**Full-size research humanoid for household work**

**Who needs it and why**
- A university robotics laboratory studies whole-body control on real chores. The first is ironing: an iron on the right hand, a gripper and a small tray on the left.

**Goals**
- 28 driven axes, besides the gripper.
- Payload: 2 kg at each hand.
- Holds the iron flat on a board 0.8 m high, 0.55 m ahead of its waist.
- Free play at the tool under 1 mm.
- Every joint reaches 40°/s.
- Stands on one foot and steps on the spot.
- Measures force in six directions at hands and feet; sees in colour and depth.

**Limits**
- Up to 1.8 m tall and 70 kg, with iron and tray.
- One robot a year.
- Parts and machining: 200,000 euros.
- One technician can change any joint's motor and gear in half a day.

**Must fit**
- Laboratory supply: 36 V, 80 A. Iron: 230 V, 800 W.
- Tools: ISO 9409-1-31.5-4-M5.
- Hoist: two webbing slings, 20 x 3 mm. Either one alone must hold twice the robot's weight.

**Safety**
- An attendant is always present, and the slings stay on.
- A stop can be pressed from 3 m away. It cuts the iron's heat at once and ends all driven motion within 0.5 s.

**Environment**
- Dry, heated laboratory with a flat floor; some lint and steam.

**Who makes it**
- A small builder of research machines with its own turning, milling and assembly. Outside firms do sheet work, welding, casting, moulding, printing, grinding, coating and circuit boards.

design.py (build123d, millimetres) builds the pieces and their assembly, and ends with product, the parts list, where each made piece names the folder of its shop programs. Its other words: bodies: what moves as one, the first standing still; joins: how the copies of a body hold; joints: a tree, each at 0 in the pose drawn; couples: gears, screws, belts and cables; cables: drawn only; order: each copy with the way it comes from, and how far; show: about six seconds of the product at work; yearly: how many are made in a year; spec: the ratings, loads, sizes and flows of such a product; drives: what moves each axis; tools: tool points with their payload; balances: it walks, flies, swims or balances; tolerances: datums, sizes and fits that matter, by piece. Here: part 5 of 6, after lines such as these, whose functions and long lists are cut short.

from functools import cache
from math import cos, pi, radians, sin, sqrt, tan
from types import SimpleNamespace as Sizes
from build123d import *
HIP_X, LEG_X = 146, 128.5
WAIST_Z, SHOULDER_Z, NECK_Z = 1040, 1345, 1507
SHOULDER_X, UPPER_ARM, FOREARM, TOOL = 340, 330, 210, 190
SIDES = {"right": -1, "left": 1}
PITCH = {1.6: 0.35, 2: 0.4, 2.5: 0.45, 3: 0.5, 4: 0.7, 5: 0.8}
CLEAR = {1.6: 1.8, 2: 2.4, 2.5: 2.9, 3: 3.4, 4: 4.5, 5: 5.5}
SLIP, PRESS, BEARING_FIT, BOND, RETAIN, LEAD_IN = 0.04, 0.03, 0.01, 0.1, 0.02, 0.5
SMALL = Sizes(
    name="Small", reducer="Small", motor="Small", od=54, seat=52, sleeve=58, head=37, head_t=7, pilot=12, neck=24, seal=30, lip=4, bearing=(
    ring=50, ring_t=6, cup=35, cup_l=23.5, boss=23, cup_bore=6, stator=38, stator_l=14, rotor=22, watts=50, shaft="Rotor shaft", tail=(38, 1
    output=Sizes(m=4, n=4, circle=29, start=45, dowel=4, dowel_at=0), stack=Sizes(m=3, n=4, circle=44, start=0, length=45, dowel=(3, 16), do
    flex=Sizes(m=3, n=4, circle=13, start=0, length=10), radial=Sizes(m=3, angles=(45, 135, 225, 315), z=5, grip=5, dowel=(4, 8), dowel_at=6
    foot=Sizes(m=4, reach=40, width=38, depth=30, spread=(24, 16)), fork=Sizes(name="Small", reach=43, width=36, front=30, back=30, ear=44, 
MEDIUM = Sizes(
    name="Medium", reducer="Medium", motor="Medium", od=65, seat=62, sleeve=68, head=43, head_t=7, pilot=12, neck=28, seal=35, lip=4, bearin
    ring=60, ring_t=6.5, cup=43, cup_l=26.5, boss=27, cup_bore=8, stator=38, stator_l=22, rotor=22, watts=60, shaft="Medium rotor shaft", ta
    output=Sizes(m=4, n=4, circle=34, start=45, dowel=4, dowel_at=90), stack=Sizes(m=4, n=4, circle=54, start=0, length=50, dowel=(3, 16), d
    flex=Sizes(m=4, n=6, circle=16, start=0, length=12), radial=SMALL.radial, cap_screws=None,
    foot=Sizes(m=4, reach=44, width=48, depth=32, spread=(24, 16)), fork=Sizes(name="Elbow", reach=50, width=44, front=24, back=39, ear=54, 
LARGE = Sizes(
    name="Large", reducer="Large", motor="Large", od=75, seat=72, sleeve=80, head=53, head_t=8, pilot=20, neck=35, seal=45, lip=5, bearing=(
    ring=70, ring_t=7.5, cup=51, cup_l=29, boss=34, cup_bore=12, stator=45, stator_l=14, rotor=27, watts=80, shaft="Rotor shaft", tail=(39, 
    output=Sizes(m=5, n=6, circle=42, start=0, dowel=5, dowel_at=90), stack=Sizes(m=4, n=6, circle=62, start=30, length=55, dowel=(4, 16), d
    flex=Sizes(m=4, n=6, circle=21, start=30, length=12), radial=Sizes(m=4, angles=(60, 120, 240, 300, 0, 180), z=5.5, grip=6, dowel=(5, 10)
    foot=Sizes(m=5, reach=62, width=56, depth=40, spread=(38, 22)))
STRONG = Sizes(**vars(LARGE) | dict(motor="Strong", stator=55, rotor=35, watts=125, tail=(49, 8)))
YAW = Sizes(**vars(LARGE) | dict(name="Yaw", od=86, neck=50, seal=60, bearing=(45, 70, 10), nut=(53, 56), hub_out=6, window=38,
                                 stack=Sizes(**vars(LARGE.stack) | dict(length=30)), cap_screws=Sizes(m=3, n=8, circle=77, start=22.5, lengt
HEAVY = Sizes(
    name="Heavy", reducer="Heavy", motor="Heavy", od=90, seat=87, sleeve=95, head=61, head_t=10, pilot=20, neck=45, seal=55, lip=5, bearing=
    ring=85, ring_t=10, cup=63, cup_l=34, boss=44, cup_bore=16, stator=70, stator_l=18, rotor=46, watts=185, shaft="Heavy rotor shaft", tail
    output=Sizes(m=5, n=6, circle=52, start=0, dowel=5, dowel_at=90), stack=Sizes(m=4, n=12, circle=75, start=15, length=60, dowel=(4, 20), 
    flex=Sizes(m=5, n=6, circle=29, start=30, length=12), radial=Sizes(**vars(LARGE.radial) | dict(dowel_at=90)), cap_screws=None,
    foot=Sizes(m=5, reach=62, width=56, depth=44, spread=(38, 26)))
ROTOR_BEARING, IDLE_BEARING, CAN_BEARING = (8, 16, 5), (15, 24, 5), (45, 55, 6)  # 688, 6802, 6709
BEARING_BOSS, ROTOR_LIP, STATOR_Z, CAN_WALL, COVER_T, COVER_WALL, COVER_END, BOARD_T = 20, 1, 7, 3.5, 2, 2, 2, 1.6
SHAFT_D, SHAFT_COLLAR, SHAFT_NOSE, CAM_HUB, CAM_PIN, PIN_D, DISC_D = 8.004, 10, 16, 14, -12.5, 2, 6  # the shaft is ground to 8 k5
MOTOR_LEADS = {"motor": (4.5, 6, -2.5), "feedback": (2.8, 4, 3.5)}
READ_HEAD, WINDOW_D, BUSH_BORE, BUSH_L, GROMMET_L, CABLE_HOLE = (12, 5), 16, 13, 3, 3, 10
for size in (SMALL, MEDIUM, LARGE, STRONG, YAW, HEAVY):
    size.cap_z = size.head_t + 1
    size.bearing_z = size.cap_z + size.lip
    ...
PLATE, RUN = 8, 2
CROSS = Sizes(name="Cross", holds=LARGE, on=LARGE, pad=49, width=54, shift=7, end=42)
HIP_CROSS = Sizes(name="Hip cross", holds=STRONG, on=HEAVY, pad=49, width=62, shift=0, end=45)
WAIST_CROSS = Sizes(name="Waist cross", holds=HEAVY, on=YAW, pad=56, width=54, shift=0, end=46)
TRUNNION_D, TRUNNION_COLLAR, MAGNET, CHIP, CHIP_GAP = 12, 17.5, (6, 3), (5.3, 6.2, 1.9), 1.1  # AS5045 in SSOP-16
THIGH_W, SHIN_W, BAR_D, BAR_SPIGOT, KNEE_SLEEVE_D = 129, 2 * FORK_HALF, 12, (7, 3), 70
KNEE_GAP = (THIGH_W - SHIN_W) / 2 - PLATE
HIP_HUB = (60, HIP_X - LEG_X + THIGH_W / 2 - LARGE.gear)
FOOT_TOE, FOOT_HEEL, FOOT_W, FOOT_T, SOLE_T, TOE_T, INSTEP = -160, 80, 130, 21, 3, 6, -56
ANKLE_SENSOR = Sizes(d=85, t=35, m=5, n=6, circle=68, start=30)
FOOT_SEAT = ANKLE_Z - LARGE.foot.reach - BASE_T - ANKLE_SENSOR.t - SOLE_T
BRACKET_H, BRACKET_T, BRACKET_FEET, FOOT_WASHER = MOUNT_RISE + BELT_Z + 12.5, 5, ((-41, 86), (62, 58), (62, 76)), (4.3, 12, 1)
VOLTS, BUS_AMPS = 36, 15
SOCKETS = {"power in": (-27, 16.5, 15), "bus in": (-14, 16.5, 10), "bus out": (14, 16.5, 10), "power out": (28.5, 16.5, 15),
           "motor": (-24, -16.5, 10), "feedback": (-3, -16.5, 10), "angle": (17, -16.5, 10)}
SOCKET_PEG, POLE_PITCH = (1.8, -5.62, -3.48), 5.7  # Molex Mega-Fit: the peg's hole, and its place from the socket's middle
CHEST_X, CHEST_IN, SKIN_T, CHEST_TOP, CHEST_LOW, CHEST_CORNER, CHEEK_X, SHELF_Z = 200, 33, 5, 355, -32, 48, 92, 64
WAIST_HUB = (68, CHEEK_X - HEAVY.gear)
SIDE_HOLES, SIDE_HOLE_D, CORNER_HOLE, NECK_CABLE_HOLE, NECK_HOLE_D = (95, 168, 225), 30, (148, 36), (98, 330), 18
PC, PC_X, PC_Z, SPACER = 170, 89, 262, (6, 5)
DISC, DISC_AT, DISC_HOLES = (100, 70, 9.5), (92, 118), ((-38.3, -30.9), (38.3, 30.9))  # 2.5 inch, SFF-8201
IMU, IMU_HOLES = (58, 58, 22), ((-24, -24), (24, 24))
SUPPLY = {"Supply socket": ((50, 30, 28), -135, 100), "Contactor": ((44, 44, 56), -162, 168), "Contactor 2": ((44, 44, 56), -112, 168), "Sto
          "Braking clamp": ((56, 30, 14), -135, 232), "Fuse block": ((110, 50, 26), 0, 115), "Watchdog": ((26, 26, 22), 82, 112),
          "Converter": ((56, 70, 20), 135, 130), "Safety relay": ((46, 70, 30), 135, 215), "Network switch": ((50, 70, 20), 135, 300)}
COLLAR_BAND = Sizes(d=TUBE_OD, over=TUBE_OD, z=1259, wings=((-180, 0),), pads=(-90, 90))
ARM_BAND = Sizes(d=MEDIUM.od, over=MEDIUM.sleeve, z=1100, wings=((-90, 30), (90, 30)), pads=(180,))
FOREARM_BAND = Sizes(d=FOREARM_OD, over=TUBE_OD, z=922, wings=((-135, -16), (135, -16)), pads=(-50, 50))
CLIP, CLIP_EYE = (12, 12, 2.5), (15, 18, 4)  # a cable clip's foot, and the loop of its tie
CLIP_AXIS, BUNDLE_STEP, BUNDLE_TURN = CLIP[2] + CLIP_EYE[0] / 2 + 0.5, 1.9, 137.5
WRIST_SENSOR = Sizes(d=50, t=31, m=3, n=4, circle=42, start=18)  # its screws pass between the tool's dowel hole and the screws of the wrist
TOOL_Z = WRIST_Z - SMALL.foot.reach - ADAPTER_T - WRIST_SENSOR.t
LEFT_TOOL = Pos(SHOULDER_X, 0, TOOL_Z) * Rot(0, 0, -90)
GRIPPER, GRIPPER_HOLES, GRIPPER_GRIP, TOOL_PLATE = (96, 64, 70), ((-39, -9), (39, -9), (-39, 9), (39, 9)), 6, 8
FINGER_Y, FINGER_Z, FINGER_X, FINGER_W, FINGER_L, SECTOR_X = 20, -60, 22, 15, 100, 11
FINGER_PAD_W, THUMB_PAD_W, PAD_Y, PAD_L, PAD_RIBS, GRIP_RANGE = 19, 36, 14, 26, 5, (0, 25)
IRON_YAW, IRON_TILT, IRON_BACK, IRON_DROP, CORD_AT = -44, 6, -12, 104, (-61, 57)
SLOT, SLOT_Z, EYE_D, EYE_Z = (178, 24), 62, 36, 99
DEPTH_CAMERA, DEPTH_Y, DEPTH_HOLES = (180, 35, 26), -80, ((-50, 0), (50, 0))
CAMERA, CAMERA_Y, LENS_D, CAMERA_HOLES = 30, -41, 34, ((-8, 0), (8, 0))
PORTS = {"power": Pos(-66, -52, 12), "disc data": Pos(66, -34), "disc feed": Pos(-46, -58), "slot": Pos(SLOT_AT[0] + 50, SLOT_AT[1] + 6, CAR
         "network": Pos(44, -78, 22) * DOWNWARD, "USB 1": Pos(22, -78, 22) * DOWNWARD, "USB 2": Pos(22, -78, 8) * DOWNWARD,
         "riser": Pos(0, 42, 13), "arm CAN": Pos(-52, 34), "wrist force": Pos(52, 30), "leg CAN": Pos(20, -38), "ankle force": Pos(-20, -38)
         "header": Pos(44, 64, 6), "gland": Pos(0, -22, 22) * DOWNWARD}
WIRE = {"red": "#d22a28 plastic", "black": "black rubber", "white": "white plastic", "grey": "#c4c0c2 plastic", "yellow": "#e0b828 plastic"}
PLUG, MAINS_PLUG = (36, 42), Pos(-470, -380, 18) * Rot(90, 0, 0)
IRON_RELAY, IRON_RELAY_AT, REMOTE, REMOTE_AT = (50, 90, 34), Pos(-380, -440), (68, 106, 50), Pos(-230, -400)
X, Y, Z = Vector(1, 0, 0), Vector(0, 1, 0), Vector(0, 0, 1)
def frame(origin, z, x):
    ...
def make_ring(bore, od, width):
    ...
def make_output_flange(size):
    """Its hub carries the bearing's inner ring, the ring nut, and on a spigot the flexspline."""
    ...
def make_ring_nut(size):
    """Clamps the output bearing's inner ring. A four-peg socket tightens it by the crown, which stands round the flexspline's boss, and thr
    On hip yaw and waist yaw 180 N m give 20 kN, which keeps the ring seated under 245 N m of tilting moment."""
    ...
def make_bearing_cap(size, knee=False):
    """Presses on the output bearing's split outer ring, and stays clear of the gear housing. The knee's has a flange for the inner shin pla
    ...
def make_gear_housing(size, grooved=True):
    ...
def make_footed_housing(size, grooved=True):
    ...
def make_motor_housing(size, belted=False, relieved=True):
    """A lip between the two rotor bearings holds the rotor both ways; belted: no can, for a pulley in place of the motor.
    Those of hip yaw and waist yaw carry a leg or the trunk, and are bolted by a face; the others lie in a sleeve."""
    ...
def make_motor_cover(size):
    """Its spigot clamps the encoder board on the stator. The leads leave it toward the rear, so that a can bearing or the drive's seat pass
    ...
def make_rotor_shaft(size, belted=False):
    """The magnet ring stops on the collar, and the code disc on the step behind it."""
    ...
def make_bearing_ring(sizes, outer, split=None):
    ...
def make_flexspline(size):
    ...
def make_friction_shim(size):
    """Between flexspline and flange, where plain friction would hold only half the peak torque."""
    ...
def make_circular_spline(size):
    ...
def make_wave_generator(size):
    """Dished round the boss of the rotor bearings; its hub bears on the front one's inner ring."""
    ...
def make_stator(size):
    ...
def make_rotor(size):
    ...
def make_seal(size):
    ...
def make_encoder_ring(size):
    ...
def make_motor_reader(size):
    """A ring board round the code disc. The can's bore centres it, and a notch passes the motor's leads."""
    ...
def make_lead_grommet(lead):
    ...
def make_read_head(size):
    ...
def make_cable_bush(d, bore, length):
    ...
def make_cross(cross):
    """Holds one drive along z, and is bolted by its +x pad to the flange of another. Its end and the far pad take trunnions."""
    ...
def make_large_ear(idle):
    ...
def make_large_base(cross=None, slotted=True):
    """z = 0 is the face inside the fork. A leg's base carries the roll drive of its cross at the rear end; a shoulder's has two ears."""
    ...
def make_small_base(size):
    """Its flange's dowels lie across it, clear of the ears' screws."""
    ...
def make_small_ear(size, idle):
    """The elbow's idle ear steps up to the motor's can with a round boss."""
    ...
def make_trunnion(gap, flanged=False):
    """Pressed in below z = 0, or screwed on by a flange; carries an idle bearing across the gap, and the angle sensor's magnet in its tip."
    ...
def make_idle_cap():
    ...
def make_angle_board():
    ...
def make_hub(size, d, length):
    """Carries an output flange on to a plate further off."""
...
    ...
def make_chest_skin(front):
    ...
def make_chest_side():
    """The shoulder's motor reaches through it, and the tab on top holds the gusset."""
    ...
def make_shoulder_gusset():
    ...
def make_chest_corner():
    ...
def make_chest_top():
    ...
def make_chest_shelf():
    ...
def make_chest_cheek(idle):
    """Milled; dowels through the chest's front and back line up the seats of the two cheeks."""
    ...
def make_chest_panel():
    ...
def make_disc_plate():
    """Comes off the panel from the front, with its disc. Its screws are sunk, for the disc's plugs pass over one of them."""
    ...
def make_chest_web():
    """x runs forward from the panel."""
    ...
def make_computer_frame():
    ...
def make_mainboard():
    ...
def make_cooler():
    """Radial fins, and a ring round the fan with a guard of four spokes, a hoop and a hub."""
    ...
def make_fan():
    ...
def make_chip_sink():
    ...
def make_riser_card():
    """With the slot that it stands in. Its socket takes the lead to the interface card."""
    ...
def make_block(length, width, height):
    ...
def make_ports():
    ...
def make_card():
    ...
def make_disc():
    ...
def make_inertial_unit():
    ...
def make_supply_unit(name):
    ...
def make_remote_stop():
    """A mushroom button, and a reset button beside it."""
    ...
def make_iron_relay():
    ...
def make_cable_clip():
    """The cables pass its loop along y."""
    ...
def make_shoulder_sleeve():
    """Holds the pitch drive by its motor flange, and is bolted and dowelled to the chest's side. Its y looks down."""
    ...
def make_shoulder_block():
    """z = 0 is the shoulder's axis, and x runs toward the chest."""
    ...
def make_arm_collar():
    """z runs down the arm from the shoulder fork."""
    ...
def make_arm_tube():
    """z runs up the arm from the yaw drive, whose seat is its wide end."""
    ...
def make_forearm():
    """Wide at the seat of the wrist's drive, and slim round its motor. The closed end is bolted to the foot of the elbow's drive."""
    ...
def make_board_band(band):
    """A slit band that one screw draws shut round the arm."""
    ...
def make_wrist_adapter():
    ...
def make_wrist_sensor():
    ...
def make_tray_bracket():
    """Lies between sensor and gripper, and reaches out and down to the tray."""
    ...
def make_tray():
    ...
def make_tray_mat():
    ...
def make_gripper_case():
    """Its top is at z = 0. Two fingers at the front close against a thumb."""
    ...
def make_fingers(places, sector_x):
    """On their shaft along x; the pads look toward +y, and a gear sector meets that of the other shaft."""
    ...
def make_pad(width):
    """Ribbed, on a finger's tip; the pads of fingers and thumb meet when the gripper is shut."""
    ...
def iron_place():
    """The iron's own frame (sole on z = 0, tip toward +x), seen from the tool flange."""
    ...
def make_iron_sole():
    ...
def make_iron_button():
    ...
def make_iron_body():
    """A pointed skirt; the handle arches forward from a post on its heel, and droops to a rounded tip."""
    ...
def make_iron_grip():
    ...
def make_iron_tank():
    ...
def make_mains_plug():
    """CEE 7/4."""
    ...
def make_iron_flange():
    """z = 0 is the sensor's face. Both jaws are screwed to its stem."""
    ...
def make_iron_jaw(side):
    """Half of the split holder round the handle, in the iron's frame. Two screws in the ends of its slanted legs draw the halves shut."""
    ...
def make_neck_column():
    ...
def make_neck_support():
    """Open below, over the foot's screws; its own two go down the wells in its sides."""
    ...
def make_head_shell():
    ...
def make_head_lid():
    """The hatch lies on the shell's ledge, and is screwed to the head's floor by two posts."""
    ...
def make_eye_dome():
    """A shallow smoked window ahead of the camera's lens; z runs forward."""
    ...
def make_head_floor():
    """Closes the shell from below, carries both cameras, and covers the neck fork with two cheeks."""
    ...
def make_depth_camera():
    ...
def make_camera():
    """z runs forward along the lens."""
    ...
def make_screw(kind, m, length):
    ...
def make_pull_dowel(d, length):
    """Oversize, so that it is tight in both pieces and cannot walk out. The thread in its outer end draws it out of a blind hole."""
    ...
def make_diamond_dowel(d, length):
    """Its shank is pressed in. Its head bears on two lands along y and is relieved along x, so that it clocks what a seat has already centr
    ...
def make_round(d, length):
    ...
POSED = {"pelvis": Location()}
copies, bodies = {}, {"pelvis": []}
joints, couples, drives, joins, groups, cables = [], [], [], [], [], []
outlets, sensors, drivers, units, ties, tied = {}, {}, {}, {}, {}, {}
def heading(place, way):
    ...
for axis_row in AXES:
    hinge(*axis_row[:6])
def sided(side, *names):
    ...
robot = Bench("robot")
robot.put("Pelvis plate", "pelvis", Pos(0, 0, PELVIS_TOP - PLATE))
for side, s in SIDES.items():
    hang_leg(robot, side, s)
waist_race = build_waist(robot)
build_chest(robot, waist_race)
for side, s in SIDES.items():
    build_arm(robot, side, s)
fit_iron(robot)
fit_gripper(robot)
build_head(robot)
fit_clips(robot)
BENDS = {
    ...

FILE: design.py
    ("right leg enable", "chest back"): [("chest", 55, 75, 1130)],
    ("pelvis back", "right leg enable"): [("pelvis", -15, 75, 885)],
    ("right thigh inner", "right thigh bus"): [("thigh", -80, -60, 565), ("thigh", -120, -95, 560)],
    "right shoulder pitch bus": [("chest", -115, 15, 1425)],
    ("right shoulder roll bus", "right chest back"): [("chest", -145, 35, 1430)],
    ("right chest back", "right shoulder"): [("chest", -230, 85, 1440), ("shoulder", -275, 20, 1405)],
    ("right shoulder", "right back ear"): [("shoulder", -330, 50, 1400), ("upper arm", -365, 95, 1370)],
    ("right back ear", "right shoulder roll bus"): [("upper arm", -405, 45, 1250)],
    "right shoulder yaw bus": [("upper arm", -410, 40, 1255)],
    "right elbow bus": [("upper arm", -255, 25, 1170), ("upper arm", -380, -65, 1130)],
    ("right wrist yaw bus", "right elbow band"): [("upper arm", -415, -30, 1155), ("upper arm", -405, 35, 1130)],
    ("right elbow fork", "right wrist yaw band"): [("elbow fork", -370, 35, 975)],
    ("right wrist yaw band", "right wrist yaw bus"): [("forearm", -380, 65, 895)],
    "right wrist pitch bus": [("forearm", -365, 70, 895), ("forearm", -360, -45, 905), ("forearm", -275, -40, 885)],
    "right hip roll bus": [("pelvis", -90, 20, 880)],
    ("right ankle pitch bus", "right knee back"): [("thigh", -90, -80, 565)],
    ("right knee back", "right calf"): [("thigh", -95, 95, 485), ("shin", -165, 100, 335)],
    ("right calf", "right ankle pitch bus"): [("shin", -110, 20, 265)],
    ("right wrist force", "right chest side"): [("chest", -155, -60, 1275), ("chest", -195, -50, 1250)],
    ("right chest side", "right shoulder"): [("chest", -305, -40, 1310), ("chest", -260, 80, 1300)],
    ("right shoulder", "right front ear"): [("shoulder", -335, -70, 1390), ("shoulder", -340, -90, 1355)],
    ("right front ear", "right shoulder roll band"): [("upper arm", -295, -30, 1235), ("upper arm", -315, 30, 1265)],
    ("right wrist flank", "right wrist force"): [("hand", -365, 30, 735), ("hand", -385, 55, 750), ("hand", -360, 65, 765)],
    ("pelvis front", "right pelvis grommet"): [("pelvis", -55, -5, 880)],
    ("right calf", "right ankle inner"): [("shin", -90, 30, 220)],
    ("right ankle inner", "right instep"): [("ankle cross", -70, 90, 135)],
    ("right instep", "right ankle force"): [("foot", -65, 15, 45)],
    "right ankle roll bus end": [("shin", -100, -20, 255), ("shin", -95, -25, 255)],
    "right wrist pitch bus end": [("forearm", -320, -65, 870), ("forearm", -315, -60, 865)],
    "left arm supply": [("chest", 65, 70, 1245), ("chest", 60, 30, 1430)],
    ("left pelvis supply", "chest back"): [("chest", 20, 90, 1125), ("chest", 0, 85, 1130)],
    ("pelvis back", "left pelvis supply"): [("pelvis", 0, 45, 885), ("pelvis", 0, 65, 900)],
    ("left leg supply", "chest back"): [("chest", 5, 85, 1095), ("chest", -5, 90, 1120)],
    ("pelvis back", "left pelvis grommet"): [("pelvis", -5, 55, 875)],
    ("left hip front", "left thigh inner"): [("hip fork", 105, -85, 790), ("thigh", 80, -30, 700)],
    ("left thigh inner", "left leg supply"): [("thigh", 90, -35, 640)],
    "left arm CAN": [("chest", 40, -50, 1400)],
    "left arm enable": [("chest", 100, 60, 1345), ("chest", 75, 30, 1425)],
    ("left leg CAN", "chest front"): [("chest", 55, -55, 1220)],
    ("pelvis front", "left leg CAN"): [("pelvis", 10, -50, 880), ("pelvis", 45, -15, 890)],
    ("left leg logic", "chest back"): [("chest", 45, 55, 1125)],
    ("pelvis back", "left leg logic"): [("pelvis", 10, 80, 885)],
    ("left leg enable", "chest back"): [("chest", 110, 80, 1210), ("chest", 15, 80, 1135)],
    ("pelvis back", "left leg enable"): [("pelvis", 0, 80, 880)],
    ("left thigh inner", "left thigh bus"): [("thigh", 105, -40, 640)],
    "left shoulder pitch bus": [("chest", 105, 25, 1445), ("chest", 125, 25, 1445)],
    ("left shoulder roll bus", "left chest back"): [("chest", 155, 40, 1425)],
    ("left chest back", "left shoulder"): [("chest", 205, 45, 1395), ("chest", 235, 10, 1435), ("shoulder", 275, 10, 1395)],
    ("left shoulder", "left back ear"): [("shoulder", 340, 70, 1375)],
    ("left back ear", "left shoulder roll bus"): [("upper arm", 405, 25, 1245)],
    "left shoulder yaw bus": [("upper arm", 400, -25, 1230), ("upper arm", 270, -20, 1160)],
    "left elbow bus": [("upper arm", 325, 85, 1180), ("upper arm", 395, -50, 1135)],
    ("left wrist yaw bus", "left elbow band"): [("upper arm", 410, -40, 1125)],
    ("left elbow fork", "left wrist yaw band"): [("elbow fork", 420, 80, 980)],
    ("left wrist yaw band", "left wrist yaw bus"): [("forearm", 395, 35, 880), ("forearm", 380, 70, 875)],
    "left wrist pitch bus": [("forearm", 270, 50, 900)],
    "left hip roll bus": [("pelvis", 55, 25, 880)],
    ("left knee back", "left calf"): [("thigh", 120, 130, 460), ("shin", 135, 30, 370)],
    ("left calf", "left ankle pitch bus"): [("shin", 90, 35, 260)],
    ("left wrist force", "left chest side"): [("chest", 190, -55, 1250)],
    ("left chest side", "left shoulder"): [("chest", 260, -35, 1305), ("chest", 270, 15, 1280), ("shoulder", 265, 55, 1330), ("shoulder", 270, 40, 1375)],
    ("left shoulder", "left front ear"): [("shoulder", 335, -55, 1395), ("shoulder", 335, -90, 1355)],
    ("left front ear", "left shoulder roll band"): [("upper arm", 305, -55, 1240), ("upper arm", 295, 5, 1255)],
    ("left wrist flank", "left wrist force"): [("hand", 365, 25, 745), ("hand", 380, 45, 775), ("hand", 345, 55, 780)],
    ("pelvis front", "left pelvis grommet"): [("pelvis", -5, -55, 900), ("pelvis", 50, -40, 915)],
    ("left calf", "left ankle inner"): [("shin", 90, 30, 220)],
    ("left ankle inner", "left instep"): [("shin", 60, 85, 135)],
    ("left instep", "left ankle force"): [("foot", 65, 15, 40)],
    "left ankle roll bus end": [("shin", 155, -20, 255), ("shin", 160, -25, 255)],
    "inlet plus": [("chest", -160, 120, 1195)],
    "contactor link": [("chest", -135, 125, 1210)],
    "switched plus": [("chest", -80, 120, 1190)],
    "converter feed": [("chest", 70, 75, 1150)],
    "braking clamp": [("chest", -30, 80, 1200)],
    "switch feed": [("chest", 150, 75, 1250)],
    ("front grommet", "right computer feed"): [("chest", 120, -80, 1075), ("chest", 0, -120, 1080), ("chest", -110, -150, 1140), ("chest", -150, -160, 1220)],
    ("right network", "back grommet"): [("chest", 135, 75, 1205)],
    ("front grommet", "right network"): [("chest", 125, -75, 1085), ("chest", 15, -110, 1110)],
    ("front grommet", "left computer feed"): [("chest", 130, -90, 1075), ("chest", 60, -145, 1110), ("chest", 30, -160, 1215)],
    ("left network", "back grommet"): [("chest", 140, 70, 1180)],
    "head network": [("chest", 60, 70, 1230)],
    "relay feed": [("chest", 150, 75, 1225)],
    "right disc data": [("chest", -15, -130, 1235)],
    "right disc feed": [("chest", -45, -95, 1170)],
    "right riser": [("chest", -70, -145, 1400), ("chest", -105, -145, 1390), ("chest", -90, -100, 1395)],
    "left disc data": [("chest", 60, -130, 1215)],
    "left disc feed": [("chest", 45, -135, 1230), ("chest", 35, -80, 1180)],
    "left riser": [("chest", 110, -145, 1400), ("chest", 80, -145, 1390), ("chest", 85, -100, 1395)],
    "inertial unit": [("chest", 50, -25, 1100)],
    "stop loop": [("chest", -10, 65, 1270)],
    "stop signal": [("chest", 90, 90, 1300)],
    "contactor coil": [("chest", -45, 90, 1225)],
    "contactor 2 coil": [("chest", 10, 85, 1220)],
    ("remote stop", "chest corner"): [("chest", 20, 80, 1180)],
    ("chest corner", "remote stop"): [("chest", -135, 70, 1005), ("pelvis", -90, 110, 1000), ("pelvis", -95, 220, 890), ("pelvis", -130, 240, 200), ("pelvis", -170, 240, 30),
        ("pelvis", -230, 215, 8), ("pelvis", -360, 70, 6), ("pelvis", -350, -140, 6), ("pelvis", -245, -270, 8)],
    ("iron relay coil", "chest corner"): [("chest", 80, 80, 1205)],
    ("chest corner", "iron relay coil"): [("chest", -145, 70, 1005), ("pelvis", -100, 110, 1000), ("pelvis", -105, 225, 890), ("pelvis", -140, 250, 200), ("pelvis", -180, 250, 30),
        ("pelvis", -240, 225, 8), ("pelvis", -380, 75, 5), ("pelvis", -375, -160, 5), ("pelvis", -310, -310, 6), ("pelvis", -310, -395, 10)],
    ("depth camera", "nape"): [("chest", -40, 80, 1200), ("chest", -60, 85, 1240)],
    ("nape", "head"): [("chest", -115, 45, 1425)],
    ("head", "depth camera"): [("head", 10, 35, 1565), ("head", -45, -35, 1570)],
    ("camera", "nape"): [("chest", -30, 65, 1200), ("chest", -45, 85, 1220)],
    ("head", "camera"): [("head", -5, 45, 1540), ("head", 0, 40, 1570)],
    ("left gripper", "left wrist yaw band"): [("forearm", 270, 25, 950), ("forearm", 340, 35, 965)],
    ("left wrist flank", "left gripper"): [("hand", 345, 30, 755), ("hand", 390, 25, 710)],
    "right iron cord": [("hand", -455, 110, 670), ("hand", -515, 175, 610), ("pelvis", -510, -600, 130), ("pelvis", -455, -690, 12), ("pelvis", -320, -720, 4),
        ("pelvis", -230, -650, 4), ("pelvis", -290, -580, 4), ("pelvis", -370, -540, 6)],
    "mains lead": [("pelvis", -405, -375, 10), ("pelvis", -435, -450, 5), ("pelvis", -460, -450, 15)],
}


def route(name, passes):
    """The stations between a cable's ends: body, place, and the name of the tie if it is one."""
    stations, side = [], name.split()[0]
    for a, b in zip([name, *passes], [*passes, name]):
        stations += [(link if link in POSED else f"{side} {link}", Pos(*at), None) for link, *at in BENDS.get((a, b) if passes else name, ())]
        stations += [(*ties[b], b)] if b in passes else []
    return stations


def cable(name, wires, starts, ends, *passes):
    """wires: (diameter, colour), twisted together. A start or an end, one for all or a list, is a body and a place with z out of the plug;
    further places are those that the lead passes on its way out. passes: its ties, in each of which every wire has a place of its own."""
    middle = route(name, passes)
    for k, (d, colour) in enumerate(wires):
        (first, *lead_in), (last, *lead_out) = (each[k] if isinstance(each, list) else each for each in (starts, ends))
        stations = [*((first, place, None) for place in lead_in), *middle, *((last, place * Rot(180, 0, 0), None) for place in lead_out[::-1])]
        places = [POSED[body] * place for body, place, _ in stations]
        radius, turn = (d / 2 / sin(pi / len(wires)) if len(wires) > 1 else 0), 360 * k / len(wires)
        across, through = Vector(heading(places[0], X)), []
        for i, ((body, _, tie), place) in enumerate(zip(stations, places)):
            free = len(lead_in) <= i < len(lead_in) + len(middle)
            way = Vector(heading(place, Z))
            if free and not tie:
                way = ((place.position - places[i - 1].position).normalized() + (places[i + 1].position - place.position).normalized()).normalized()
            if tie:  # the bundle fills from its middle outward, in a spiral
                tied[tie] = tied.get(tie, 0) + 1
                radius, turn, across = min(BUNDLE_STEP * sqrt(tied[tie]), (CLIP_EYE[0] - d) / 2), BUNDLE_TURN * tied[tie], Vector(heading(place, X))
            across = (across - way * across.dot(way) + way.cross(across + Z / 7) / 3).normalized()  # a little twist from station to station
            shift = across * cos(radians(turn)) + way.cross(across) * sin(radians(turn))
            shared = not free and len(wires) > 1 and not isinstance(starts if i < len(lead_in) else ends, list)
            spot = place.position + shift * (radius if free else 0.6 * d * shared)
            through.append([body, [round(v, 2) for v in spot], [round(v, 3) for v in way]])
        cables.append({"d": d, "finish": WIRE[colour], "through": through})


def wires(d, *colours):
    return [(d, colour) for colour in colours]


def socket(joint, name, shift=0):
    body, place = drivers[joint]
    return body, place * Pos(SOCKETS[name]) * Pos(shift, 0, BOARD_T)


def poles(joint, name):
    """Plus and minus of a power socket."""
    return [socket(joint, name, shift) for shift in (POLE_PITCH / 2, -POLE_PITCH / 2)]


def terminal(unit, across, up):
    return "chest", units[unit] * Pos(across, up, SUPPLY[unit][0][2])


def port(unit, name):
    return "chest", units[unit] * PORTS[name]

def wire_drives():
    """The ties between each servo drive and its motor, and between it and its angle sensor. The last one lies on the link where the lead ends."""
    neck = ["nape", "neck", "head"]
    passes = {"waist yaw": ((), ()), "waist pitch": (["waist front", "pelvis front"], ["waist sensor", "waist front", "pelvis front"]), "neck yaw": (["neck grommet"], ()),
              "neck pitch": (neck, neck)}
    elbow, wrist = ["elbow band", "elbow fork", "elbow flank"], ["wrist yaw band", "wrist fork", "wrist flank"]
    for side in SIDES:
        for joint, to_motor, to_sensor in (
                ("shoulder pitch", ["chest back"], ["chest back"]), ("shoulder roll", ["roll leads", "shoulder window"], []), ("shoulder yaw", [], []),
                ("elbow", elbow, elbow), ("wrist yaw", [], []), ("wrist pitch", wrist, wrist), ("hip yaw", [], ["pelvis grommet"]),
                ("hip roll", ["pelvis grommet", "hip back"], ["pelvis grommet", "hip front"]), ("hip pitch", ["thigh outer", "hip cross window"], ["thigh outer"]),
                ("knee", ["knee front", "knee window"], ["knee front"]), ("ankle pitch", ["ankle outer", "ankle cross window"], ["ankle inner"]),
                ("ankle roll", ["ankle inner", "heel"], ["ankle inner", "toe"])):
            passes[f"{side} {joint}"] = sided(side, *to_motor), sided(side, *to_sensor)
    leads = [(d, colour) for (d, _, _), colour in zip(MOTOR_LEADS.values(), ("red", "black"))]
    for joint, (to_motor, to_sensor) in passes.items():
        order = -1 if joint == "waist pitch" else 1  # its leads join those that come down from the chest
        cable(f"{joint} motor", leads, *([socket(joint, lead) for lead in MOTOR_LEADS], list(outlets[joint].values()))[::order], *to_motor)
        cable(f"{joint} angle", wires(3, "grey"), *(socket(joint, "angle"), sensors[joint])[::order], *to_sensor)


def wire_limbs(side, s):
    """Each limb has a CAN bus of its own, with a neck or a waist drive first on it. An arm has one fuse; pelvis and leg have one each."""
    arm = ["neck pitch" if s < 0 else "neck yaw", *sided(side, "shoulder pitch", "shoulder roll", "shoulder yaw", "elbow", "wrist yaw", "wrist pitch")]
    leg = ["waist yaw" if s < 0 else "waist pitch", *sided(side, "hip yaw", "hip roll", "hip pitch", "knee", "ankle pitch", "ankle roll")]
    card, power, signals = f"{side} card", wires(3, "red", "black"), wires(4, "white")
    down_back, down_front, hip = ("chest back", "waist back", "pelvis back"), ("chest front", "waist front", "pelvis front"), sided(side, "pelvis grommet", "hip front", "thigh inner")
    for limb, fuse, first, passes in (("arm", (40, 14), arm[0], ()), ("pelvis", (24, -16), leg[0], down_back), ("leg", (40, -16), leg[3], (*down_back, *hip))):
        cable(f"{side} {limb} supply", power, terminal("Fuse block", -s * fuse[0], fuse[1]), poles(first, "power in"), *passes)
    for limb, first, way, front, back in (("arm", arm[0], 1, (), ()), ("leg", leg[0], -1, down_front, down_back)):  # three leads share the first bus plug, each on its own contacts
        row = 10 * way + 3 * s
        cable(f"{side} {limb} CAN", wires(3, "grey"), port(card, f"{limb} CAN"), socket(first, "bus in", -3), *front)
        cable(f"{side} {limb} logic", wires(1.8, "yellow"), terminal("Converter", 2, row), socket(first, "bus in"), *back)
        cable(f"{side} {limb} enable", wires(2.8, "grey"), terminal("Safety relay", 0, row), socket(first, "bus in", 3), *back)
    cable(f"{side} thigh bus", signals, socket(leg[2], "bus out"), socket(leg[3], "bus in"), *hip)
    crossing = {arm[2]: sided(side, "chest back", "shoulder", "back ear"), arm[5]: sided(side, "elbow band", "elbow fork", "wrist yaw band"), leg[5]: sided(side, "knee back", "calf")}
    for before, joint in (*zip(arm, arm[1:]), *zip(leg[:2], leg[1:3]), leg[4:6]):  # knee and ankle roll share a board with the drive before them
        cable(f"{joint} bus", power + signals, [*poles(before, "power out"), socket(before, "bus out")], [*poles(joint, "power in"), socket(joint, "bus in")], *crossing.get(joint, ()))
    wrist = f"{side} hand", frame((s * SHOULDER_X, WRIST_SENSOR.d / 2, TOOL_Z + WRIST_SENSOR.t / 2), Y, X)
    ankle = f"{side} foot", frame((s * (LEG_X - ANKLE_SENSOR.d / 2), 0, SOLE_T + FOOT_SEAT + 22), X * -s, Y)
    cable(f"{side} wrist force", wires(6, "white"), port(card, "wrist force"), wrist,
          *sided(side, "chest side", "shoulder", "front ear", "shoulder roll band", "elbow band", "elbow fork", "wrist yaw band", "wrist fork", "wrist flank"))
    cable(f"{side} ankle force", wires(5, "black"), port(card, "ankle force"), ankle, *down_front, *hip, *sided(side, "knee back", "calf", "ankle inner", "instep"))
    for joint in (leg[-1], arm[-1])[:1 + (s < 0)]:
        cable(f"{joint} bus end", wires(1.2, "black"), socket(joint, "bus out", -4), socket(joint, "bus out", 4))


def wire_chest():
    cable("inlet plus", wires(8, "red"), terminal("Supply socket", 16, 4), terminal("Contactor", 8, 12))
    cable("contactor link", wires(8, "red"), terminal("Contactor", 8, -10), terminal("Contactor 2", -8, 12))
    cable("switched plus", wires(8, "red"), terminal("Contactor 2", -8, -10), terminal("Fuse block", 12, 14))
    cable("inlet minus", wires(8, "black"), terminal("Supply socket", -16, 0), terminal("Fuse block", 6, -10))
    cable("converter fuse", wires(4, "red"), terminal("Supply socket", 0, -7), terminal("Fuse block", 28, 0))
    cable("converter feed", wires(3, "red", "black"), terminal("Fuse block", -10, -2), terminal("Converter", 0, -26))
    cable("braking clamp", wires(3, "red", "black"), terminal("Fuse block", -8, 14), terminal("Braking clamp", -18, 0))
    cable("relay feed", wires(2, "yellow", "black"), terminal("Converter", -14, 26), terminal("Safety relay", -12, -24))
    cable("switch feed", wires(2, "yellow", "black"), terminal("Converter", -14, 12), terminal("Network switch", -14, -24))
    for k, computer in enumerate(("right", "left", "head")):
        through = ("back grommet", "front grommet") * (computer in SIDES)
        cable(f"{computer} computer feed", wires(3, "yellow", "black", "yellow"), terminal("Converter", 14, 20 * k - 14), port(f"{computer} computer", "power"), *through)
        cable(f"{computer} network", wires(5, "black" if k else "white"), terminal("Network switch", 12, 22 - 20 * k), port(f"{computer} computer", "network"), *through)
    for side, s in SIDES.items():
        computer, disc = f"{side} computer", lambda up: ("chest", units[f"{side} disc"] * frame((-s * DISC[0] / 2, up, DISC[2] / 2), X * -s, Y))
        cable(f"{side} disc data", wires(3, "red"), port(computer, "disc data"), disc(14))
        cable(f"{side} disc feed", wires(2, "red", "black"), port(computer, "disc feed"), disc(-14))
        cable(f"{side} riser", wires(4, "grey"), port(computer, "slot"), port(f"{side} card", "riser"))
    cable("inertial unit", wires(4, "black"), ("chest", frame((IMU[1] / 2, 0, WAIST_Z + SHELF_Z + PLATE + IMU[2] / 2), X, Y)), port("right computer", "USB 1"))


def on_floor(box, size, end):
    """The gland in one end of a box that lies on the floor."""
    return "pelvis", box * frame((0, end * size[1] / 2, 12), Y * end, X)


def wire_stop():
    cable("stop loop", wires(4.5, "grey"), port("Stop button", "gland"), terminal("Safety relay", 12, 0))
    cable("stop signal", wires(2, "grey"), terminal("Safety relay", 12, 24), port("head computer", "header"))
    cable("watchdog loop", wires(4, "grey"), terminal("Safety relay", 12, -30), terminal("Watchdog", 0, 7))
    for side, s in SIDES.items():
        cable(f"{side} heartbeat", wires(2, "grey"), terminal("Watchdog", 6 * s, -6), port(f"{side} computer", "header"), "back grommet", "front grommet")
    for unit, up in (("Contactor", -12), ("Contactor 2", -24)):
        cable(f"{unit.lower()} coil", wires(4, "yellow"), terminal("Safety relay", 12, up), terminal(unit, 0, 0))
    cable("remote stop", wires(6, "black"), terminal("Safety relay", -12, 12), on_floor(REMOTE_AT, REMOTE, 1), "chest corner")
    cable("iron relay coil", wires(4, "black"), terminal("Safety relay", -12, 0), ("pelvis", IRON_RELAY_AT * frame((IRON_RELAY[0] / 2, 25, 12), X, Y)), "chest corner")


def wire_head_and_tools():
    back = lambda x, y, z: ("head", frame((x, y, NECK_Z + z), Y, X))
    cable("depth camera", wires(4, "black"), port("head computer", "USB 1"), back(-40, DEPTH_Y + DEPTH_CAMERA[1] / 2, SLOT_Z), "nape", "head")
    cable("camera", wires(4, "white"), port("head computer", "USB 2"), back(0, CAMERA_Y + CAMERA / 2, EYE_Z), "nape", "head")
    grip = "left hand", LEFT_TOOL * frame((0, GRIPPER[1] / 2, -TOOL_PLATE - 42), Y, X)
    cable("left gripper", wires(3, "red", "black") + wires(4, "white"), [*poles("left wrist pitch", "power out"), socket("left wrist pitch", "bus out")], grip,
          *sided("left", "wrist yaw band", "wrist fork", "wrist flank"))
    cord = "right hand", Pos(-SHOULDER_X, 0, TOOL_Z) * iron_place() * frame((CORD_AT[0] - 10, 0, CORD_AT[1]), -X, Y)
    cable("right iron cord", wires(6, "white"), cord, on_floor(IRON_RELAY_AT, IRON_RELAY, -1))  # its 1.6 m reach over the board, not the whole range of the arm
    cable("mains lead", wires(6, "white"), on_floor(IRON_RELAY_AT, IRON_RELAY, 1), ("pelvis", MAINS_PLUG * Pos(0, 0, PLUG[1])))


wire_drives()
for side, s in SIDES.items():
    wire_limbs(side, s)
wire_chest()
wire_stop()
wire_head_and_tools()


def placed(piece, shape):
    return [place * shape for place in copies[piece]]


if __name__ == "__main__":
    assembly = Compound(children=[
        *placed("Small output flange", make_output_flange(SMALL)),  # Small output flange
        *placed("Medium output flange", make_output_flange(MEDIUM)),  # Medium output flange
        *placed("Large output flange", make_output_flange(LARGE)),  # Large output flange
        *placed("Heavy output flange", make_output_flange(HEAVY)),  # Heavy output flange
        *placed("Yaw output flange", make_output_flange(YAW)),  # Yaw output flange
        *placed("Waist trunnion", make_trunnion(CHEEK_X - WAIST_CROSS.end, flanged=True)),  # Waist trunnion
        *placed("Small bearing cap", make_bearing_cap(SMALL)),  # Small bearing cap
        *placed("Small gear housing", make_gear_housing(SMALL)),  # Small gear housing
        *placed("Small motor housing", make_motor_housing(SMALL)),  # Small motor housing
        *placed("Medium bearing cap", make_bearing_cap(MEDIUM)),  # Medium bearing cap
        *placed("Medium gear housing", make_gear_housing(MEDIUM)),  # Medium gear housing
        *placed("Medium motor housing", make_motor_housing(MEDIUM)),  # Medium motor housing
        *placed("Large bearing cap", make_bearing_cap(LARGE)),  # Large bearing cap
        *placed("Large gear housing", make_gear_housing(LARGE)),  # Large gear housing
        *placed("Large motor housing", make_motor_housing(LARGE)),  # Large motor housing
        *placed("Heavy bearing cap", make_bearing_cap(HEAVY)),  # Heavy bearing cap
        *placed("Heavy gear housing", make_gear_housing(HEAVY)),  # Heavy gear housing
        *placed("Heavy motor housing", make_motor_housing(HEAVY)),  # Heavy motor housing
        *placed("Yaw bearing cap", make_bearing_cap(YAW)),  # Yaw bearing cap
        *placed("Yaw gear housing", make_gear_housing(YAW)),  # Yaw gear housing
        *placed("Yaw motor housing", make_motor_housing(YAW)),  # Yaw motor housing
        *placed("Small footed housing", make_footed_housing(SMALL)),  # Small footed housing
        *placed("Medium footed housing", make_footed_housing(MEDIUM)),  # Medium footed housing
        *placed("Large footed housing", make_footed_housing(LARGE)),  # Large footed housing
        *placed("Heavy footed housing", make_footed_housing(HEAVY)),  # Heavy footed housing
        *placed("Small motor cover", make_motor_cover(SMALL)),  # Small motor cover
        *placed("Medium motor cover", make_motor_cover(MEDIUM)),  # Medium motor cover
        *placed("Large motor cover", make_motor_cover(LARGE)),  # Large motor cover
        *placed("Heavy motor cover", make_motor_cover(HEAVY)),  # Heavy motor cover
        *placed("Strong motor housing", make_motor_housing(STRONG)),  # Strong motor housing
        *placed("Strong motor cover", make_motor_cover(STRONG)),  # Strong motor cover
        *placed("Knee bearing cap", make_bearing_cap(STRONG, knee=True)),  # Knee bearing cap
        *placed("Input housing", make_motor_housing(YAW, belted=True)),  # Input housing
        *placed("Cross", make_cross(CROSS)),  # Cross
        *placed("Hip cross", make_cross(HIP_CROSS)),  # Hip cross
        *placed("Waist cross", make_cross(WAIST_CROSS)),  # Waist cross
        *placed("Disc plate", make_disc_plate()),  # Disc plate
        *placed("Large idle ear", make_large_ear(idle=True)),  # Large idle ear
        *placed("Large output ear", make_large_ear(idle=False)),  # Large output ear
        *placed("Leg fork base", make_large_base(CROSS)),  # Leg fork base
        *placed("Hip fork base", make_large_base(HIP_CROSS)),  # Hip fork base
        *placed("Shoulder fork base", make_large_base()),  # Shoulder fork base
        *placed("Small fork base", make_small_base(SMALL)),  # Small fork base
        *placed("Small idle ear", make_small_ear(SMALL, idle=True)),  # Small idle ear
        *placed("Small output ear", make_small_ear(SMALL, idle=False)),  # Small output ear
        *placed("Elbow fork base", make_small_base(MEDIUM)),  # Elbow fork base
        *placed("Elbow idle ear", make_small_ear(MEDIUM, idle=True)),  # Elbow idle ear
        *placed("Elbow output ear", make_small_ear(MEDIUM, idle=False)),  # Elbow output ear
        *placed("Idle cap", make_idle_cap()),  # Idle cap
        *placed("Hip hub", make_hub(LARGE, *HIP_HUB)),  # Hip hub
        *placed("Waist hub", make_hub(HEAVY, *WAIST_HUB)),  # Waist hub
        *placed("Hub washer", make_hub_washer(LARGE)),  # Hub washer
        *placed("Waist washer", make_hub_washer(HEAVY)),  # Waist washer
        *placed("Knee sleeve", make_knee_sleeve()),  # Knee sleeve
        *placed("Inner thigh plate", make_thigh_plate(inner=True)),  # Inner thigh plate
        *placed("Outer thigh plate", make_thigh_plate(inner=False)),  # Outer thigh plate
        *placed("Inner shin plate", make_shin_plate(inner=True)),  # Inner shin plate
        *placed("Outer shin plate", make_shin_plate(inner=False)),  # Outer shin plate
        *placed("Thigh bar", make_crossbar(THIGH_W)),  # Thigh bar
        *placed("Shin bar", make_crossbar(SHIN_W)),  # Shin bar
        *placed("Foot", make_foot()),  # Foot
        *placed("Hip mount", make_hip_mount()),  # Hip mount
        *placed("Waist foot", make_waist_foot()),  # Waist foot
        *placed("Chest front", make_chest_skin(front=True)),  # Chest front
        *placed("Chest back", make_chest_skin(front=False)),  # Chest back
        *placed("Chest side", make_chest_side()),  # Chest side
        *placed("Chest corner", make_chest_corner()),  # Chest corner
        *placed("Chest top", make_chest_top()),  # Chest top
        *placed("Chest shelf", make_chest_shelf()),  # Chest shelf
        *placed("Idle cheek", make_chest_cheek(idle=True)),  # Idle cheek
        *placed("Driven cheek", make_chest_cheek(idle=False)),  # Driven cheek
        *placed("Chest panel", make_chest_panel()),  # Chest panel
        *placed("Chest web", make_chest_web()),  # Chest web
        *placed("Computer frame", make_computer_frame()),  # Computer frame
        *placed("Shoulder sleeve", make_shoulder_sleeve()),  # Shoulder sleeve
        *placed("Shoulder gusset", make_shoulder_gusset()),  # Shoulder gusset
        *placed("Shoulder block", make_shoulder_block()),  # Shoulder block
        *placed("Arm collar", make_arm_collar()),  # Arm collar
        *placed("Forearm", make_forearm()),  # Forearm
        *placed("Wrist adapter", make_wrist_adapter()),  # Wrist adapter
        *placed("Neck column", make_neck_column()),  # Neck column
        *placed("Neck support", make_neck_support()),  # Neck support
        *placed("Pelvis plate", make_pelvis_plate()),  # Pelvis plate
        *placed("Waist tube", make_waist_tube()),  # Waist tube
        *placed("Arm tube", make_arm_tube()),  # Arm tube
        *placed("Rotor shaft", make_rotor_shaft(LARGE)),  # Rotor shaft
        *placed("Medium rotor shaft", make_rotor_shaft(MEDIUM)),  # Medium rotor shaft
        *placed("Heavy rotor shaft", make_rotor_shaft(HEAVY)),  # Heavy rotor shaft
        *placed("Input shaft", make_rotor_shaft(YAW, belted=True)),  # Input shaft
        *placed("Trunnion", make_trunnion(RUN)),  # Trunnion
        *placed("Knee trunnion", make_trunnion(KNEE_GAP)),  # Knee trunnion
        *placed("Small ring nut", make_ring_nut(SMALL)),  # Small ring nut
        *placed("Medium ring nut", make_ring_nut(MEDIUM)),  # Medium ring nut
        *placed("Large ring nut", make_ring_nut(LARGE)),  # Large ring nut
        *placed("Heavy ring nut", make_ring_nut(HEAVY)),  # Heavy ring nut
        *placed("Yaw ring nut", make_ring_nut(YAW)),  # Yaw ring nut
        *placed("Left motor bracket", make_motor_bracket(1)),  # Left motor bracket
        *placed("Right motor bracket", make_motor_bracket(-1)),  # Right motor bracket
        *placed("Carrier tray", make_carrier_tray()),  # Carrier tray
        *placed("Collar band", make_board_band(COLLAR_BAND)),  # Collar band
        *placed("Red band", make_board_band(FOREARM_BAND)),  # Red band
        *placed("Red arm band", make_board_band(ARM_BAND)),  # Red arm band
        *placed("Black band", make_board_band(FOREARM_BAND)),  # Black band
        *placed("Black arm band", make_board_band(ARM_BAND)),  # Black arm band
        *placed("Tray bracket", make_tray_bracket()),  # Tray bracket
        *placed("Tray", make_tray()),  # Tray
        *placed("Head shell", make_head_shell()),  # Head shell
        *placed("Head lid", make_head_lid()),  # Head lid
        *placed("Head floor", make_head_floor()),  # Head floor
        *placed("Iron flange", make_iron_flange()),  # Iron flange
        *placed("Front jaw", make_iron_jaw(-1)),  # Front jaw
        *placed("Rear jaw", make_iron_jaw(1)),  # Rear jaw
        *placed("Sole", make_sole()),  # Sole
        *placed("Tray mat", make_tray_mat()),  # Tray mat
        *placed("Thigh board", make_leg_board(THIGH_W)),  # Thigh board
        *placed("Shin board", make_leg_board(SHIN_W)),  # Shin board
        *placed("Carrier board", make_carrier_board()),  # Carrier board
        *placed("Rotor bearing inner ring", make_bearing_ring(ROTOR_BEARING, outer=False, split=10.6)),  # Rotor bearing inner ring
        *placed("Rotor bearing outer ring", make_bearing_ring(ROTOR_BEARING, outer=True, split=10.6)),  # Rotor bearing outer ring
        *placed("Idle bearing inner ring", make_bearing_ring(IDLE_BEARING, outer=False, split=17.9)),  # Idle bearing inner ring
        *placed("Idle bearing outer ring", make_bearing_ring(IDLE_BEARING, outer=True, split=17.9)),  # Idle bearing outer ring
        *placed("Bearing spacer", make_ring(ROTOR_BEARING[0] + 0.1, SHAFT_COLLAR, ROTOR_LIP)),  # Bearing spacer
        *placed("Pull dowel 4x8", make_pull_dowel(*SMALL.radial.dowel)),  # Pull dowel 4x8
        *placed("Pull dowel 5x10", make_pull_dowel(*LARGE.radial.dowel)),  # Pull dowel 5x10
        *placed("Cross pin", make_round(PIN_D, CAM_HUB)),  # Cross pin
        *placed("Sensor magnet", make_round(*MAGNET)),  # Sensor magnet
        *placed("Can bearing inner ring", make_bearing_ring(CAN_BEARING, outer=False)),  # Can bearing inner ring
        *placed("Can bearing outer ring", make_bearing_ring(CAN_BEARING, outer=True)),  # Can bearing outer ring
        *placed("Small output bearing inner ring", make_bearing_ring(SMALL.bearing, outer=False)),  # Small output bearing inner ring
        *placed("Small output bearing outer ring", make_bearing_ring(SMALL.bearing, outer=True)),  # Small output bearing outer ring
        *placed("Medium output bearing inner ring", make_bearing_ring(MEDIUM.bearing, outer=False)),  # Medium output bearing inner ring
        *placed("Medium output bearing outer ring", make_bearing_ring(MEDIUM.bearing, outer=True)),  # Medium output bearing outer ring
        *placed("Large output bearing inner ring", make_bearing_ring(LARGE.bearing, outer=False)),  # Large output bearing inner ring
        *placed("Large output bearing outer ring", make_bearing_ring(LARGE.bearing, outer=True)),  # Large output bearing outer ring
        *placed("Heavy output bearing inner ring", make_bearing_ring(HEAVY.bearing, outer=False)),  # Heavy output bearing inner ring
        *placed("Heavy output bearing outer ring", make_bearing_ring(HEAVY.bearing, outer=True)),  # Heavy output bearing outer ring
        *placed("Yaw output bearing inner ring", make_bearing_ring(YAW.bearing, outer=False)),  # Yaw output bearing inner ring
        *placed("Yaw output bearing outer ring", make_bearing_ring(YAW.bearing, outer=True)),  # Yaw output bearing outer ring
        *placed("Small seal", make_seal(SMALL)),  # Small seal
        *placed("Medium seal", make_seal(MEDIUM)),  # Medium seal
        *placed("Large seal", make_seal(LARGE)),  # Large seal
        *placed("Heavy seal", make_seal(HEAVY)),  # Heavy seal
        *placed("Yaw seal", make_seal(YAW)),  # Yaw seal
        *placed("Small friction shim", make_friction_shim(SMALL)),  # Small friction shim
        *placed("Medium friction shim", make_friction_shim(MEDIUM)),  # Medium friction shim
        *placed("Large friction shim", make_friction_shim(LARGE)),  # Large friction shim
        *placed("Heavy friction shim", make_friction_shim(HEAVY)),  # Heavy friction shim
        *placed("Small wave generator 100", make_wave_generator(SMALL)),  # Small wave generator 100
        *placed("Small flexspline 100", make_flexspline(SMALL)),  # Small flexspline 100
        *placed("Small circular spline 100", make_circular_spline(SMALL)),  # Small circular spline 100
        *placed("Medium wave generator 120", make_wave_generator(MEDIUM)),  # Medium wave generator 120
        *placed("Medium flexspline 120", make_flexspline(MEDIUM)),  # Medium flexspline 120
        *placed("Medium circular spline 120", make_circular_spline(MEDIUM)),  # Medium circular spline 120
        *placed("Large wave generator 100", make_wave_generator(LARGE)),  # Large wave generator 100
        *placed("Large flexspline 100", make_flexspline(LARGE)),  # Large flexspline 100
        *placed("Large circular spline 100", make_circular_spline(LARGE)),  # Large circular spline 100
        *placed("Large wave generator 160", make_wave_generator(LARGE)),  # Large wave generator 160
        *placed("Large flexspline 160", make_flexspline(LARGE)),  # Large flexspline 160
        *placed("Large circular spline 160", make_circular_spline(LARGE)),  # Large circular spline 160
        *placed("Heavy wave generator 160", make_wave_generator(HEAVY)),  # Heavy wave generator 160
        *placed("Heavy flexspline 160", make_flexspline(HEAVY)),  # Heavy flexspline 160
        *placed("Heavy circular spline 160", make_circular_spline(HEAVY)),  # Heavy circular spline 160
        *placed("Small stator", make_stator(SMALL)),  # Small stator
        *placed("Small rotor", make_rotor(SMALL)),  # Small rotor
        *placed("Medium stator", make_stator(MEDIUM)),  # Medium stator
        *placed("Medium rotor", make_rotor(MEDIUM)),  # Medium rotor
        *placed("Large stator", make_stator(LARGE)),  # Large stator
        *placed("Large rotor", make_rotor(LARGE)),  # Large rotor
        *placed("Strong stator", make_stator(STRONG)),  # Strong stator
        *placed("Strong rotor", make_rotor(STRONG)),  # Strong rotor
        *placed("Heavy stator", make_stator(HEAVY)),  # Heavy stator
        *placed("Heavy rotor", make_rotor(HEAVY)),  # Heavy rotor
        *placed("Small encoder reader", make_motor_reader(SMALL)),  # Small encoder reader
        *placed("Large encoder reader", make_motor_reader(LARGE)),  # Large encoder reader
        *placed("Strong encoder reader", make_motor_reader(STRONG)),  # Strong encoder reader
        *placed("Heavy encoder reader", make_motor_reader(HEAVY)),  # Heavy encoder reader
        *placed("Motor encoder disc", make_ring(DISC_D + RETAIN, 20, 2)),  # Motor encoder disc
        *placed("Small encoder ring", make_encoder_ring(SMALL)),  # Small encoder ring
        *placed("Small read head", make_read_head(SMALL)),  # Small read head
        *placed("Medium encoder ring", make_encoder_ring(MEDIUM)),  # Medium encoder ring
        *placed("Medium read head", make_read_head(MEDIUM)),  # Medium read head
        *placed("Large encoder ring", make_encoder_ring(LARGE)),  # Large encoder ring
        *placed("Large read head", make_read_head(LARGE)),  # Large read head
        *placed("Yaw read head", make_read_head(YAW)),  # Yaw read head
        *placed("Angle sensor", make_angle_board()),  # Angle sensor
        *placed("Flat motor", make_flat_motor()),  # Flat motor
        *placed("Flat motor rotor", make_flat_motor_rotor()),  # Flat motor rotor
        *placed("Large pulley", make_pulley(large=True)),  # Large pulley
        *placed("Small pulley", make_pulley(large=False)),  # Small pulley
        *placed("Belt", make_belt()),  # Belt
        *placed("Servo drive", make_servo_drive()),  # Servo drive
        *placed("Ankle sensor", make_ankle_sensor()),  # Ankle sensor
        *placed("Wrist sensor", make_wrist_sensor()),  # Wrist sensor
        *placed("Inertial unit", make_inertial_unit()),  # Inertial unit
        *placed("Cable bush", make_cable_bush(WINDOW_D, BUSH_BORE, BUSH_L)),  # Cable bush
        *placed("Cable clip", make_cable_clip()),  # Cable clip
        *placed("Lead grommet", make_lead_grommet("motor")),  # Lead grommet
        *placed("Feedback grommet", make_lead_grommet("feedback")),  # Feedback grommet
        *placed("Pelvis grommet", make_cable_bush(SIDE_HOLE_D, SIDE_HOLE_D - 3, PLATE)),  # Pelvis grommet
        *placed("Chest grommet", make_cable_bush(SIDE_HOLE_D, SIDE_HOLE_D - 3, SKIN_T)),  # Chest grommet
        *placed("Neck grommet", make_cable_bush(NECK_HOLE_D, NECK_HOLE_D - 3, SKIN_T)),  # Neck grommet
        *placed("Bracket washer", make_ring(*FOOT_WASHER)),  # Bracket washer
        *placed("Spacer", make_ring(CLEAR[3], *SPACER)),  # Spacer
        *placed("Mainboard", make_mainboard()),  # Mainboard
        *placed("Cooler", make_cooler()),  # Cooler
        *placed("Fan", make_fan()),  # Fan
        *placed("Chip sink", make_chip_sink()),  # Chip sink
        *placed("Memory", make_block(7, 76, 14)),  # Memory
        *placed("Riser card", make_riser_card()),  # Riser card
        *placed("Ports", make_ports()),  # Ports
        *placed("Disc", make_disc()),  # Disc
        *placed("Interface card", make_card()),  # Interface card
        *placed("Supply socket", make_supply_unit("Supply socket")),  # Supply socket
        *placed("Contactor", make_supply_unit("Contactor")),  # Contactor
        *placed("Stop button", make_supply_unit("Stop button")),  # Stop button
        *placed("Fuse block", make_supply_unit("Fuse block")),  # Fuse block
        *placed("Braking clamp", make_supply_unit("Braking clamp")),  # Braking clamp
        *placed("Converter", make_supply_unit("Converter")),  # Converter
        *placed("Safety relay", make_supply_unit("Safety relay")),  # Safety relay
        *placed("Remote stop", make_remote_stop()),  # Remote stop
        *placed("Iron relay", make_iron_relay()),  # Iron relay
        *placed("Watchdog", make_supply_unit("Watchdog")),  # Watchdog
        *placed("Network switch", make_supply_unit("Network switch")),  # Network switch
        *placed("Gripper case", make_gripper_case()),  # Gripper case
        *placed("Gripper fingers", make_fingers((-FINGER_X, FINGER_X), SECTOR_X)),  # Gripper fingers
        *placed("Gripper thumb", make_fingers((0,), -SECTOR_X)),  # Gripper thumb
        *placed("Finger pad", make_pad(FINGER_PAD_W)),  # Finger pad

        *placed("Thumb pad", make_pad(THUMB_PAD_W)),  # Thumb pad
        *placed("Iron body", make_iron_body()),  # Iron body
        *placed("Iron grip", make_iron_grip()),  # Iron grip
        *placed("Iron button", make_iron_button()),  # Iron button
        *placed("Iron sole", make_iron_sole()),  # Iron sole
        *placed("Iron tank", make_iron_tank()),  # Iron tank
        *placed("Iron dial", make_round(32, 6)),  # Iron dial
        *placed("Mains plug", make_mains_plug()),  # Mains plug
        *placed("Depth camera", make_depth_camera()),  # Depth camera
        *placed("Eye dome", make_eye_dome()),  # Eye dome
        *placed("Camera", make_camera()),  # Camera
        *placed("Dowel 4x8", make_round(4, 8)),  # Dowel 4x8
        *placed("Dowel 4x10", make_round(4, 10)),  # Dowel 4x10
        *placed("Dowel 5x10", make_round(5, 10)),  # Dowel 5x10
        *placed("Diamond dowel 3x16", make_diamond_dowel(3, 16)),  # Diamond dowel 3x16
        *placed("Diamond dowel 4x16", make_diamond_dowel(4, 16)),  # Diamond dowel 4x16
        *placed("Diamond dowel 4x20", make_diamond_dowel(4, 20)),  # Diamond dowel 4x20
        *placed("Button screw M3x10", make_screw("Button", 3, 10)),  # Button screw M3x10
        *placed("Button screw M3x8", make_screw("Button", 3, 8)),  # Button screw M3x8
        *placed("Button screw M3x14", make_screw("Button", 3, 14)),  # Button screw M3x14
        *placed("Button screw M4x8", make_screw("Button", 4, 8)),  # Button screw M4x8
        *placed("Button screw M4x12", make_screw("Button", 4, 12)),  # Button screw M4x12
        *placed("Button screw M4x14", make_screw("Button", 4, 14)),  # Button screw M4x14
        *placed("Button screw M4x16", make_screw("Button", 4, 16)),  # Button screw M4x16
        *placed("Button screw M5x14", make_screw("Button", 5, 14)),  # Button screw M5x14
        *placed("Button screw M5x16", make_screw("Button", 5, 16)),  # Button screw M5x16
        *placed("Button screw M5x20", make_screw("Button", 5, 20)),  # Button screw M5x20
        *placed("Cap screw M1.6x6", make_screw("Cap", 1.6, 6)),  # Cap screw M1.6x6
        *placed("Cap screw M2x6", make_screw("Cap", 2, 6)),  # Cap screw M2x6
        *placed("Cap screw M2.5x6", make_screw("Cap", 2.5, 6)),  # Cap screw M2.5x6
        *placed("Cap screw M2.5x10", make_screw("Cap", 2.5, 10)),  # Cap screw M2.5x10
        *placed("Cap screw M3x8", make_screw("Cap", 3, 8)),  # Cap screw M3x8
        *placed("Cap screw M3x10", make_screw("Cap", 3, 10)),  # Cap screw M3x10
        *placed("Cap screw M3x12", make_screw("Cap", 3, 12)),  # Cap screw M3x12
        *placed("Cap screw M3x16", make_screw("Cap", 3, 16)),  # Cap screw M3x16
        *placed("Cap screw M3x30", make_screw("Cap", 3, 30)),  # Cap screw M3x30
        *placed("Cap screw M4x12", make_screw("Cap", 4, 12)),  # Cap screw M4x12
        *placed("Cap screw M4x16", make_screw("Cap", 4, 16)),  # Cap screw M4x16
        *placed("Cap screw M4x30", make_screw("Cap", 4, 30)),  # Cap screw M4x30
        *placed("Cap screw M5x12", make_screw("Cap", 5, 12)),  # Cap screw M5x12
        *placed("Cap screw M5x16", make_screw("Cap", 5, 16)),  # Cap screw M5x16
        *placed("Cap screw M5x20", make_screw("Cap", 5, 20)),  # Cap screw M5x20
        *placed("Cap screw M5x30", make_screw("Cap", 5, 30)),  # Cap screw M5x30
        *placed("Cap screw M5x45", make_screw("Cap", 5, 45)),  # Cap screw M5x45
        *placed("Cap screw M5x50", make_screw("Cap", 5, 50)),  # Cap screw M5x50
        *placed("Countersunk screw M3x6", make_screw("Countersunk", 3, 6)),  # Countersunk screw M3x6
        *placed("Countersunk screw M3x8", make_screw("Countersunk", 3, 8)),  # Countersunk screw M3x8
        *placed("Countersunk screw M3x10", make_screw("Countersunk", 3, 10)),  # Countersunk screw M3x10
        *placed("Countersunk screw M3x20", make_screw("Countersunk", 3, 20)),  # Countersunk screw M3x20
        *placed("Countersunk screw M3x45", make_screw("Countersunk", 3, 45)),  # Countersunk screw M3x45
        *placed("Countersunk screw M4x8", make_screw("Countersunk", 4, 8)),  # Countersunk screw M4x8
        *placed("Countersunk screw M4x10", make_screw("Countersunk", 4, 10)),  # Countersunk screw M4x10
        *placed("Countersunk screw M4x16", make_screw("Countersunk", 4, 16)),  # Countersunk screw M4x16
        *placed("Countersunk screw M4x25", make_screw("Countersunk", 4, 25)),  # Countersunk screw M4x25
        *placed("Countersunk screw M4x30", make_screw("Countersunk", 4, 30)),  # Countersunk screw M4x30
        *placed("Countersunk screw M4x50", make_screw("Countersunk", 4, 50)),  # Countersunk screw M4x50
        *placed("Countersunk screw M4x55", make_screw("Countersunk", 4, 55)),  # Countersunk screw M4x55
        *placed("Countersunk screw M4x60", make_screw("Countersunk", 4, 60)),  # Countersunk screw M4x60
        *placed("Countersunk screw M5x12", make_screw("Countersunk", 5, 12)),  # Countersunk screw M5x12
        *placed("Countersunk screw M5x16", make_screw("Countersunk", 5, 16)),  # Countersunk screw M5x16
        *placed("Countersunk screw M5x20", make_screw("Countersunk", 5, 20)),  # Countersunk screw M5x20
        *placed("Tapping screw 2.9x9.5", make_screw("Tapping", 2.9, 9.5)),  # Tapping screw 2.9x9.5
        *placed("Tapping screw 2.9x13", make_screw("Tapping", 2.9, 13)),  # Tapping screw 2.9x13
        *placed("Tapping screw 2.9x16", make_screw("Tapping", 2.9, 16)),  # Tapping screw 2.9x16
    ])


# ================================================================ the product
def made(material, finish, *names):
    return {name: {"folder": name.lower().replace(" ", "_"), "material": material, "finish": finish} for name in names}


def bought(what, material, parts, **more):
    """parts: name: (finish, grams)."""
    return {name: {"bought": what, "material": material, "finish": finish, "grams": grams, **more} for name, (finish, grams) in parts.items()}


def reducer(size, number, ratio, steady, peak, grams):
    parts = zip(("wave generator", "flexspline", "circular spline"), ("steel", "steel", "blackened steel"), grams)
    return bought(f"strain wave reducer set, long cup, size {number}, {ratio}:1, {steady} N m average, {peak} N m peak", "steel",
                  {f"{size.reducer} {part} {ratio}": (finish, weight) for part, finish, weight in parts})


def motor(size, torque, grams):
    return bought(f"frameless brushless motor {size.stator} x {size.stator_l} with Hall sensors, {VOLTS} V {size.watts} W, {torque} N m", "steel",
                  {f"{size.motor} stator": ("copper", grams[0]), f"{size.motor} rotor": ("blackened steel", grams[1])})


def threads(places, m, depth):
    return [{"male": False, "d": m, "pitch": PITCH[m], "from": [round(v, 3) for v in p.position], "to": [round(v, 3) for v in (p * Pos(0, 0, -depth)).position]} for p in places]


STANDARD = {"Cap": "ISO4762", "Button": "ISO7380", "Countersunk": "ISO10642", "Tapping": "TAPPING"}
GEARS = [size.name for size in (SMALL, MEDIUM, LARGE, HEAVY, YAW)]
GRIPPER_UNIT = "three-finger gripper with rubber pads, CAN and enable input, 36 V 20 W motor and gearbox, 4 N m"
GREEN, BLACK, BLUE = "#1f6b35 plastic", "black plastic", "#14305c paint"
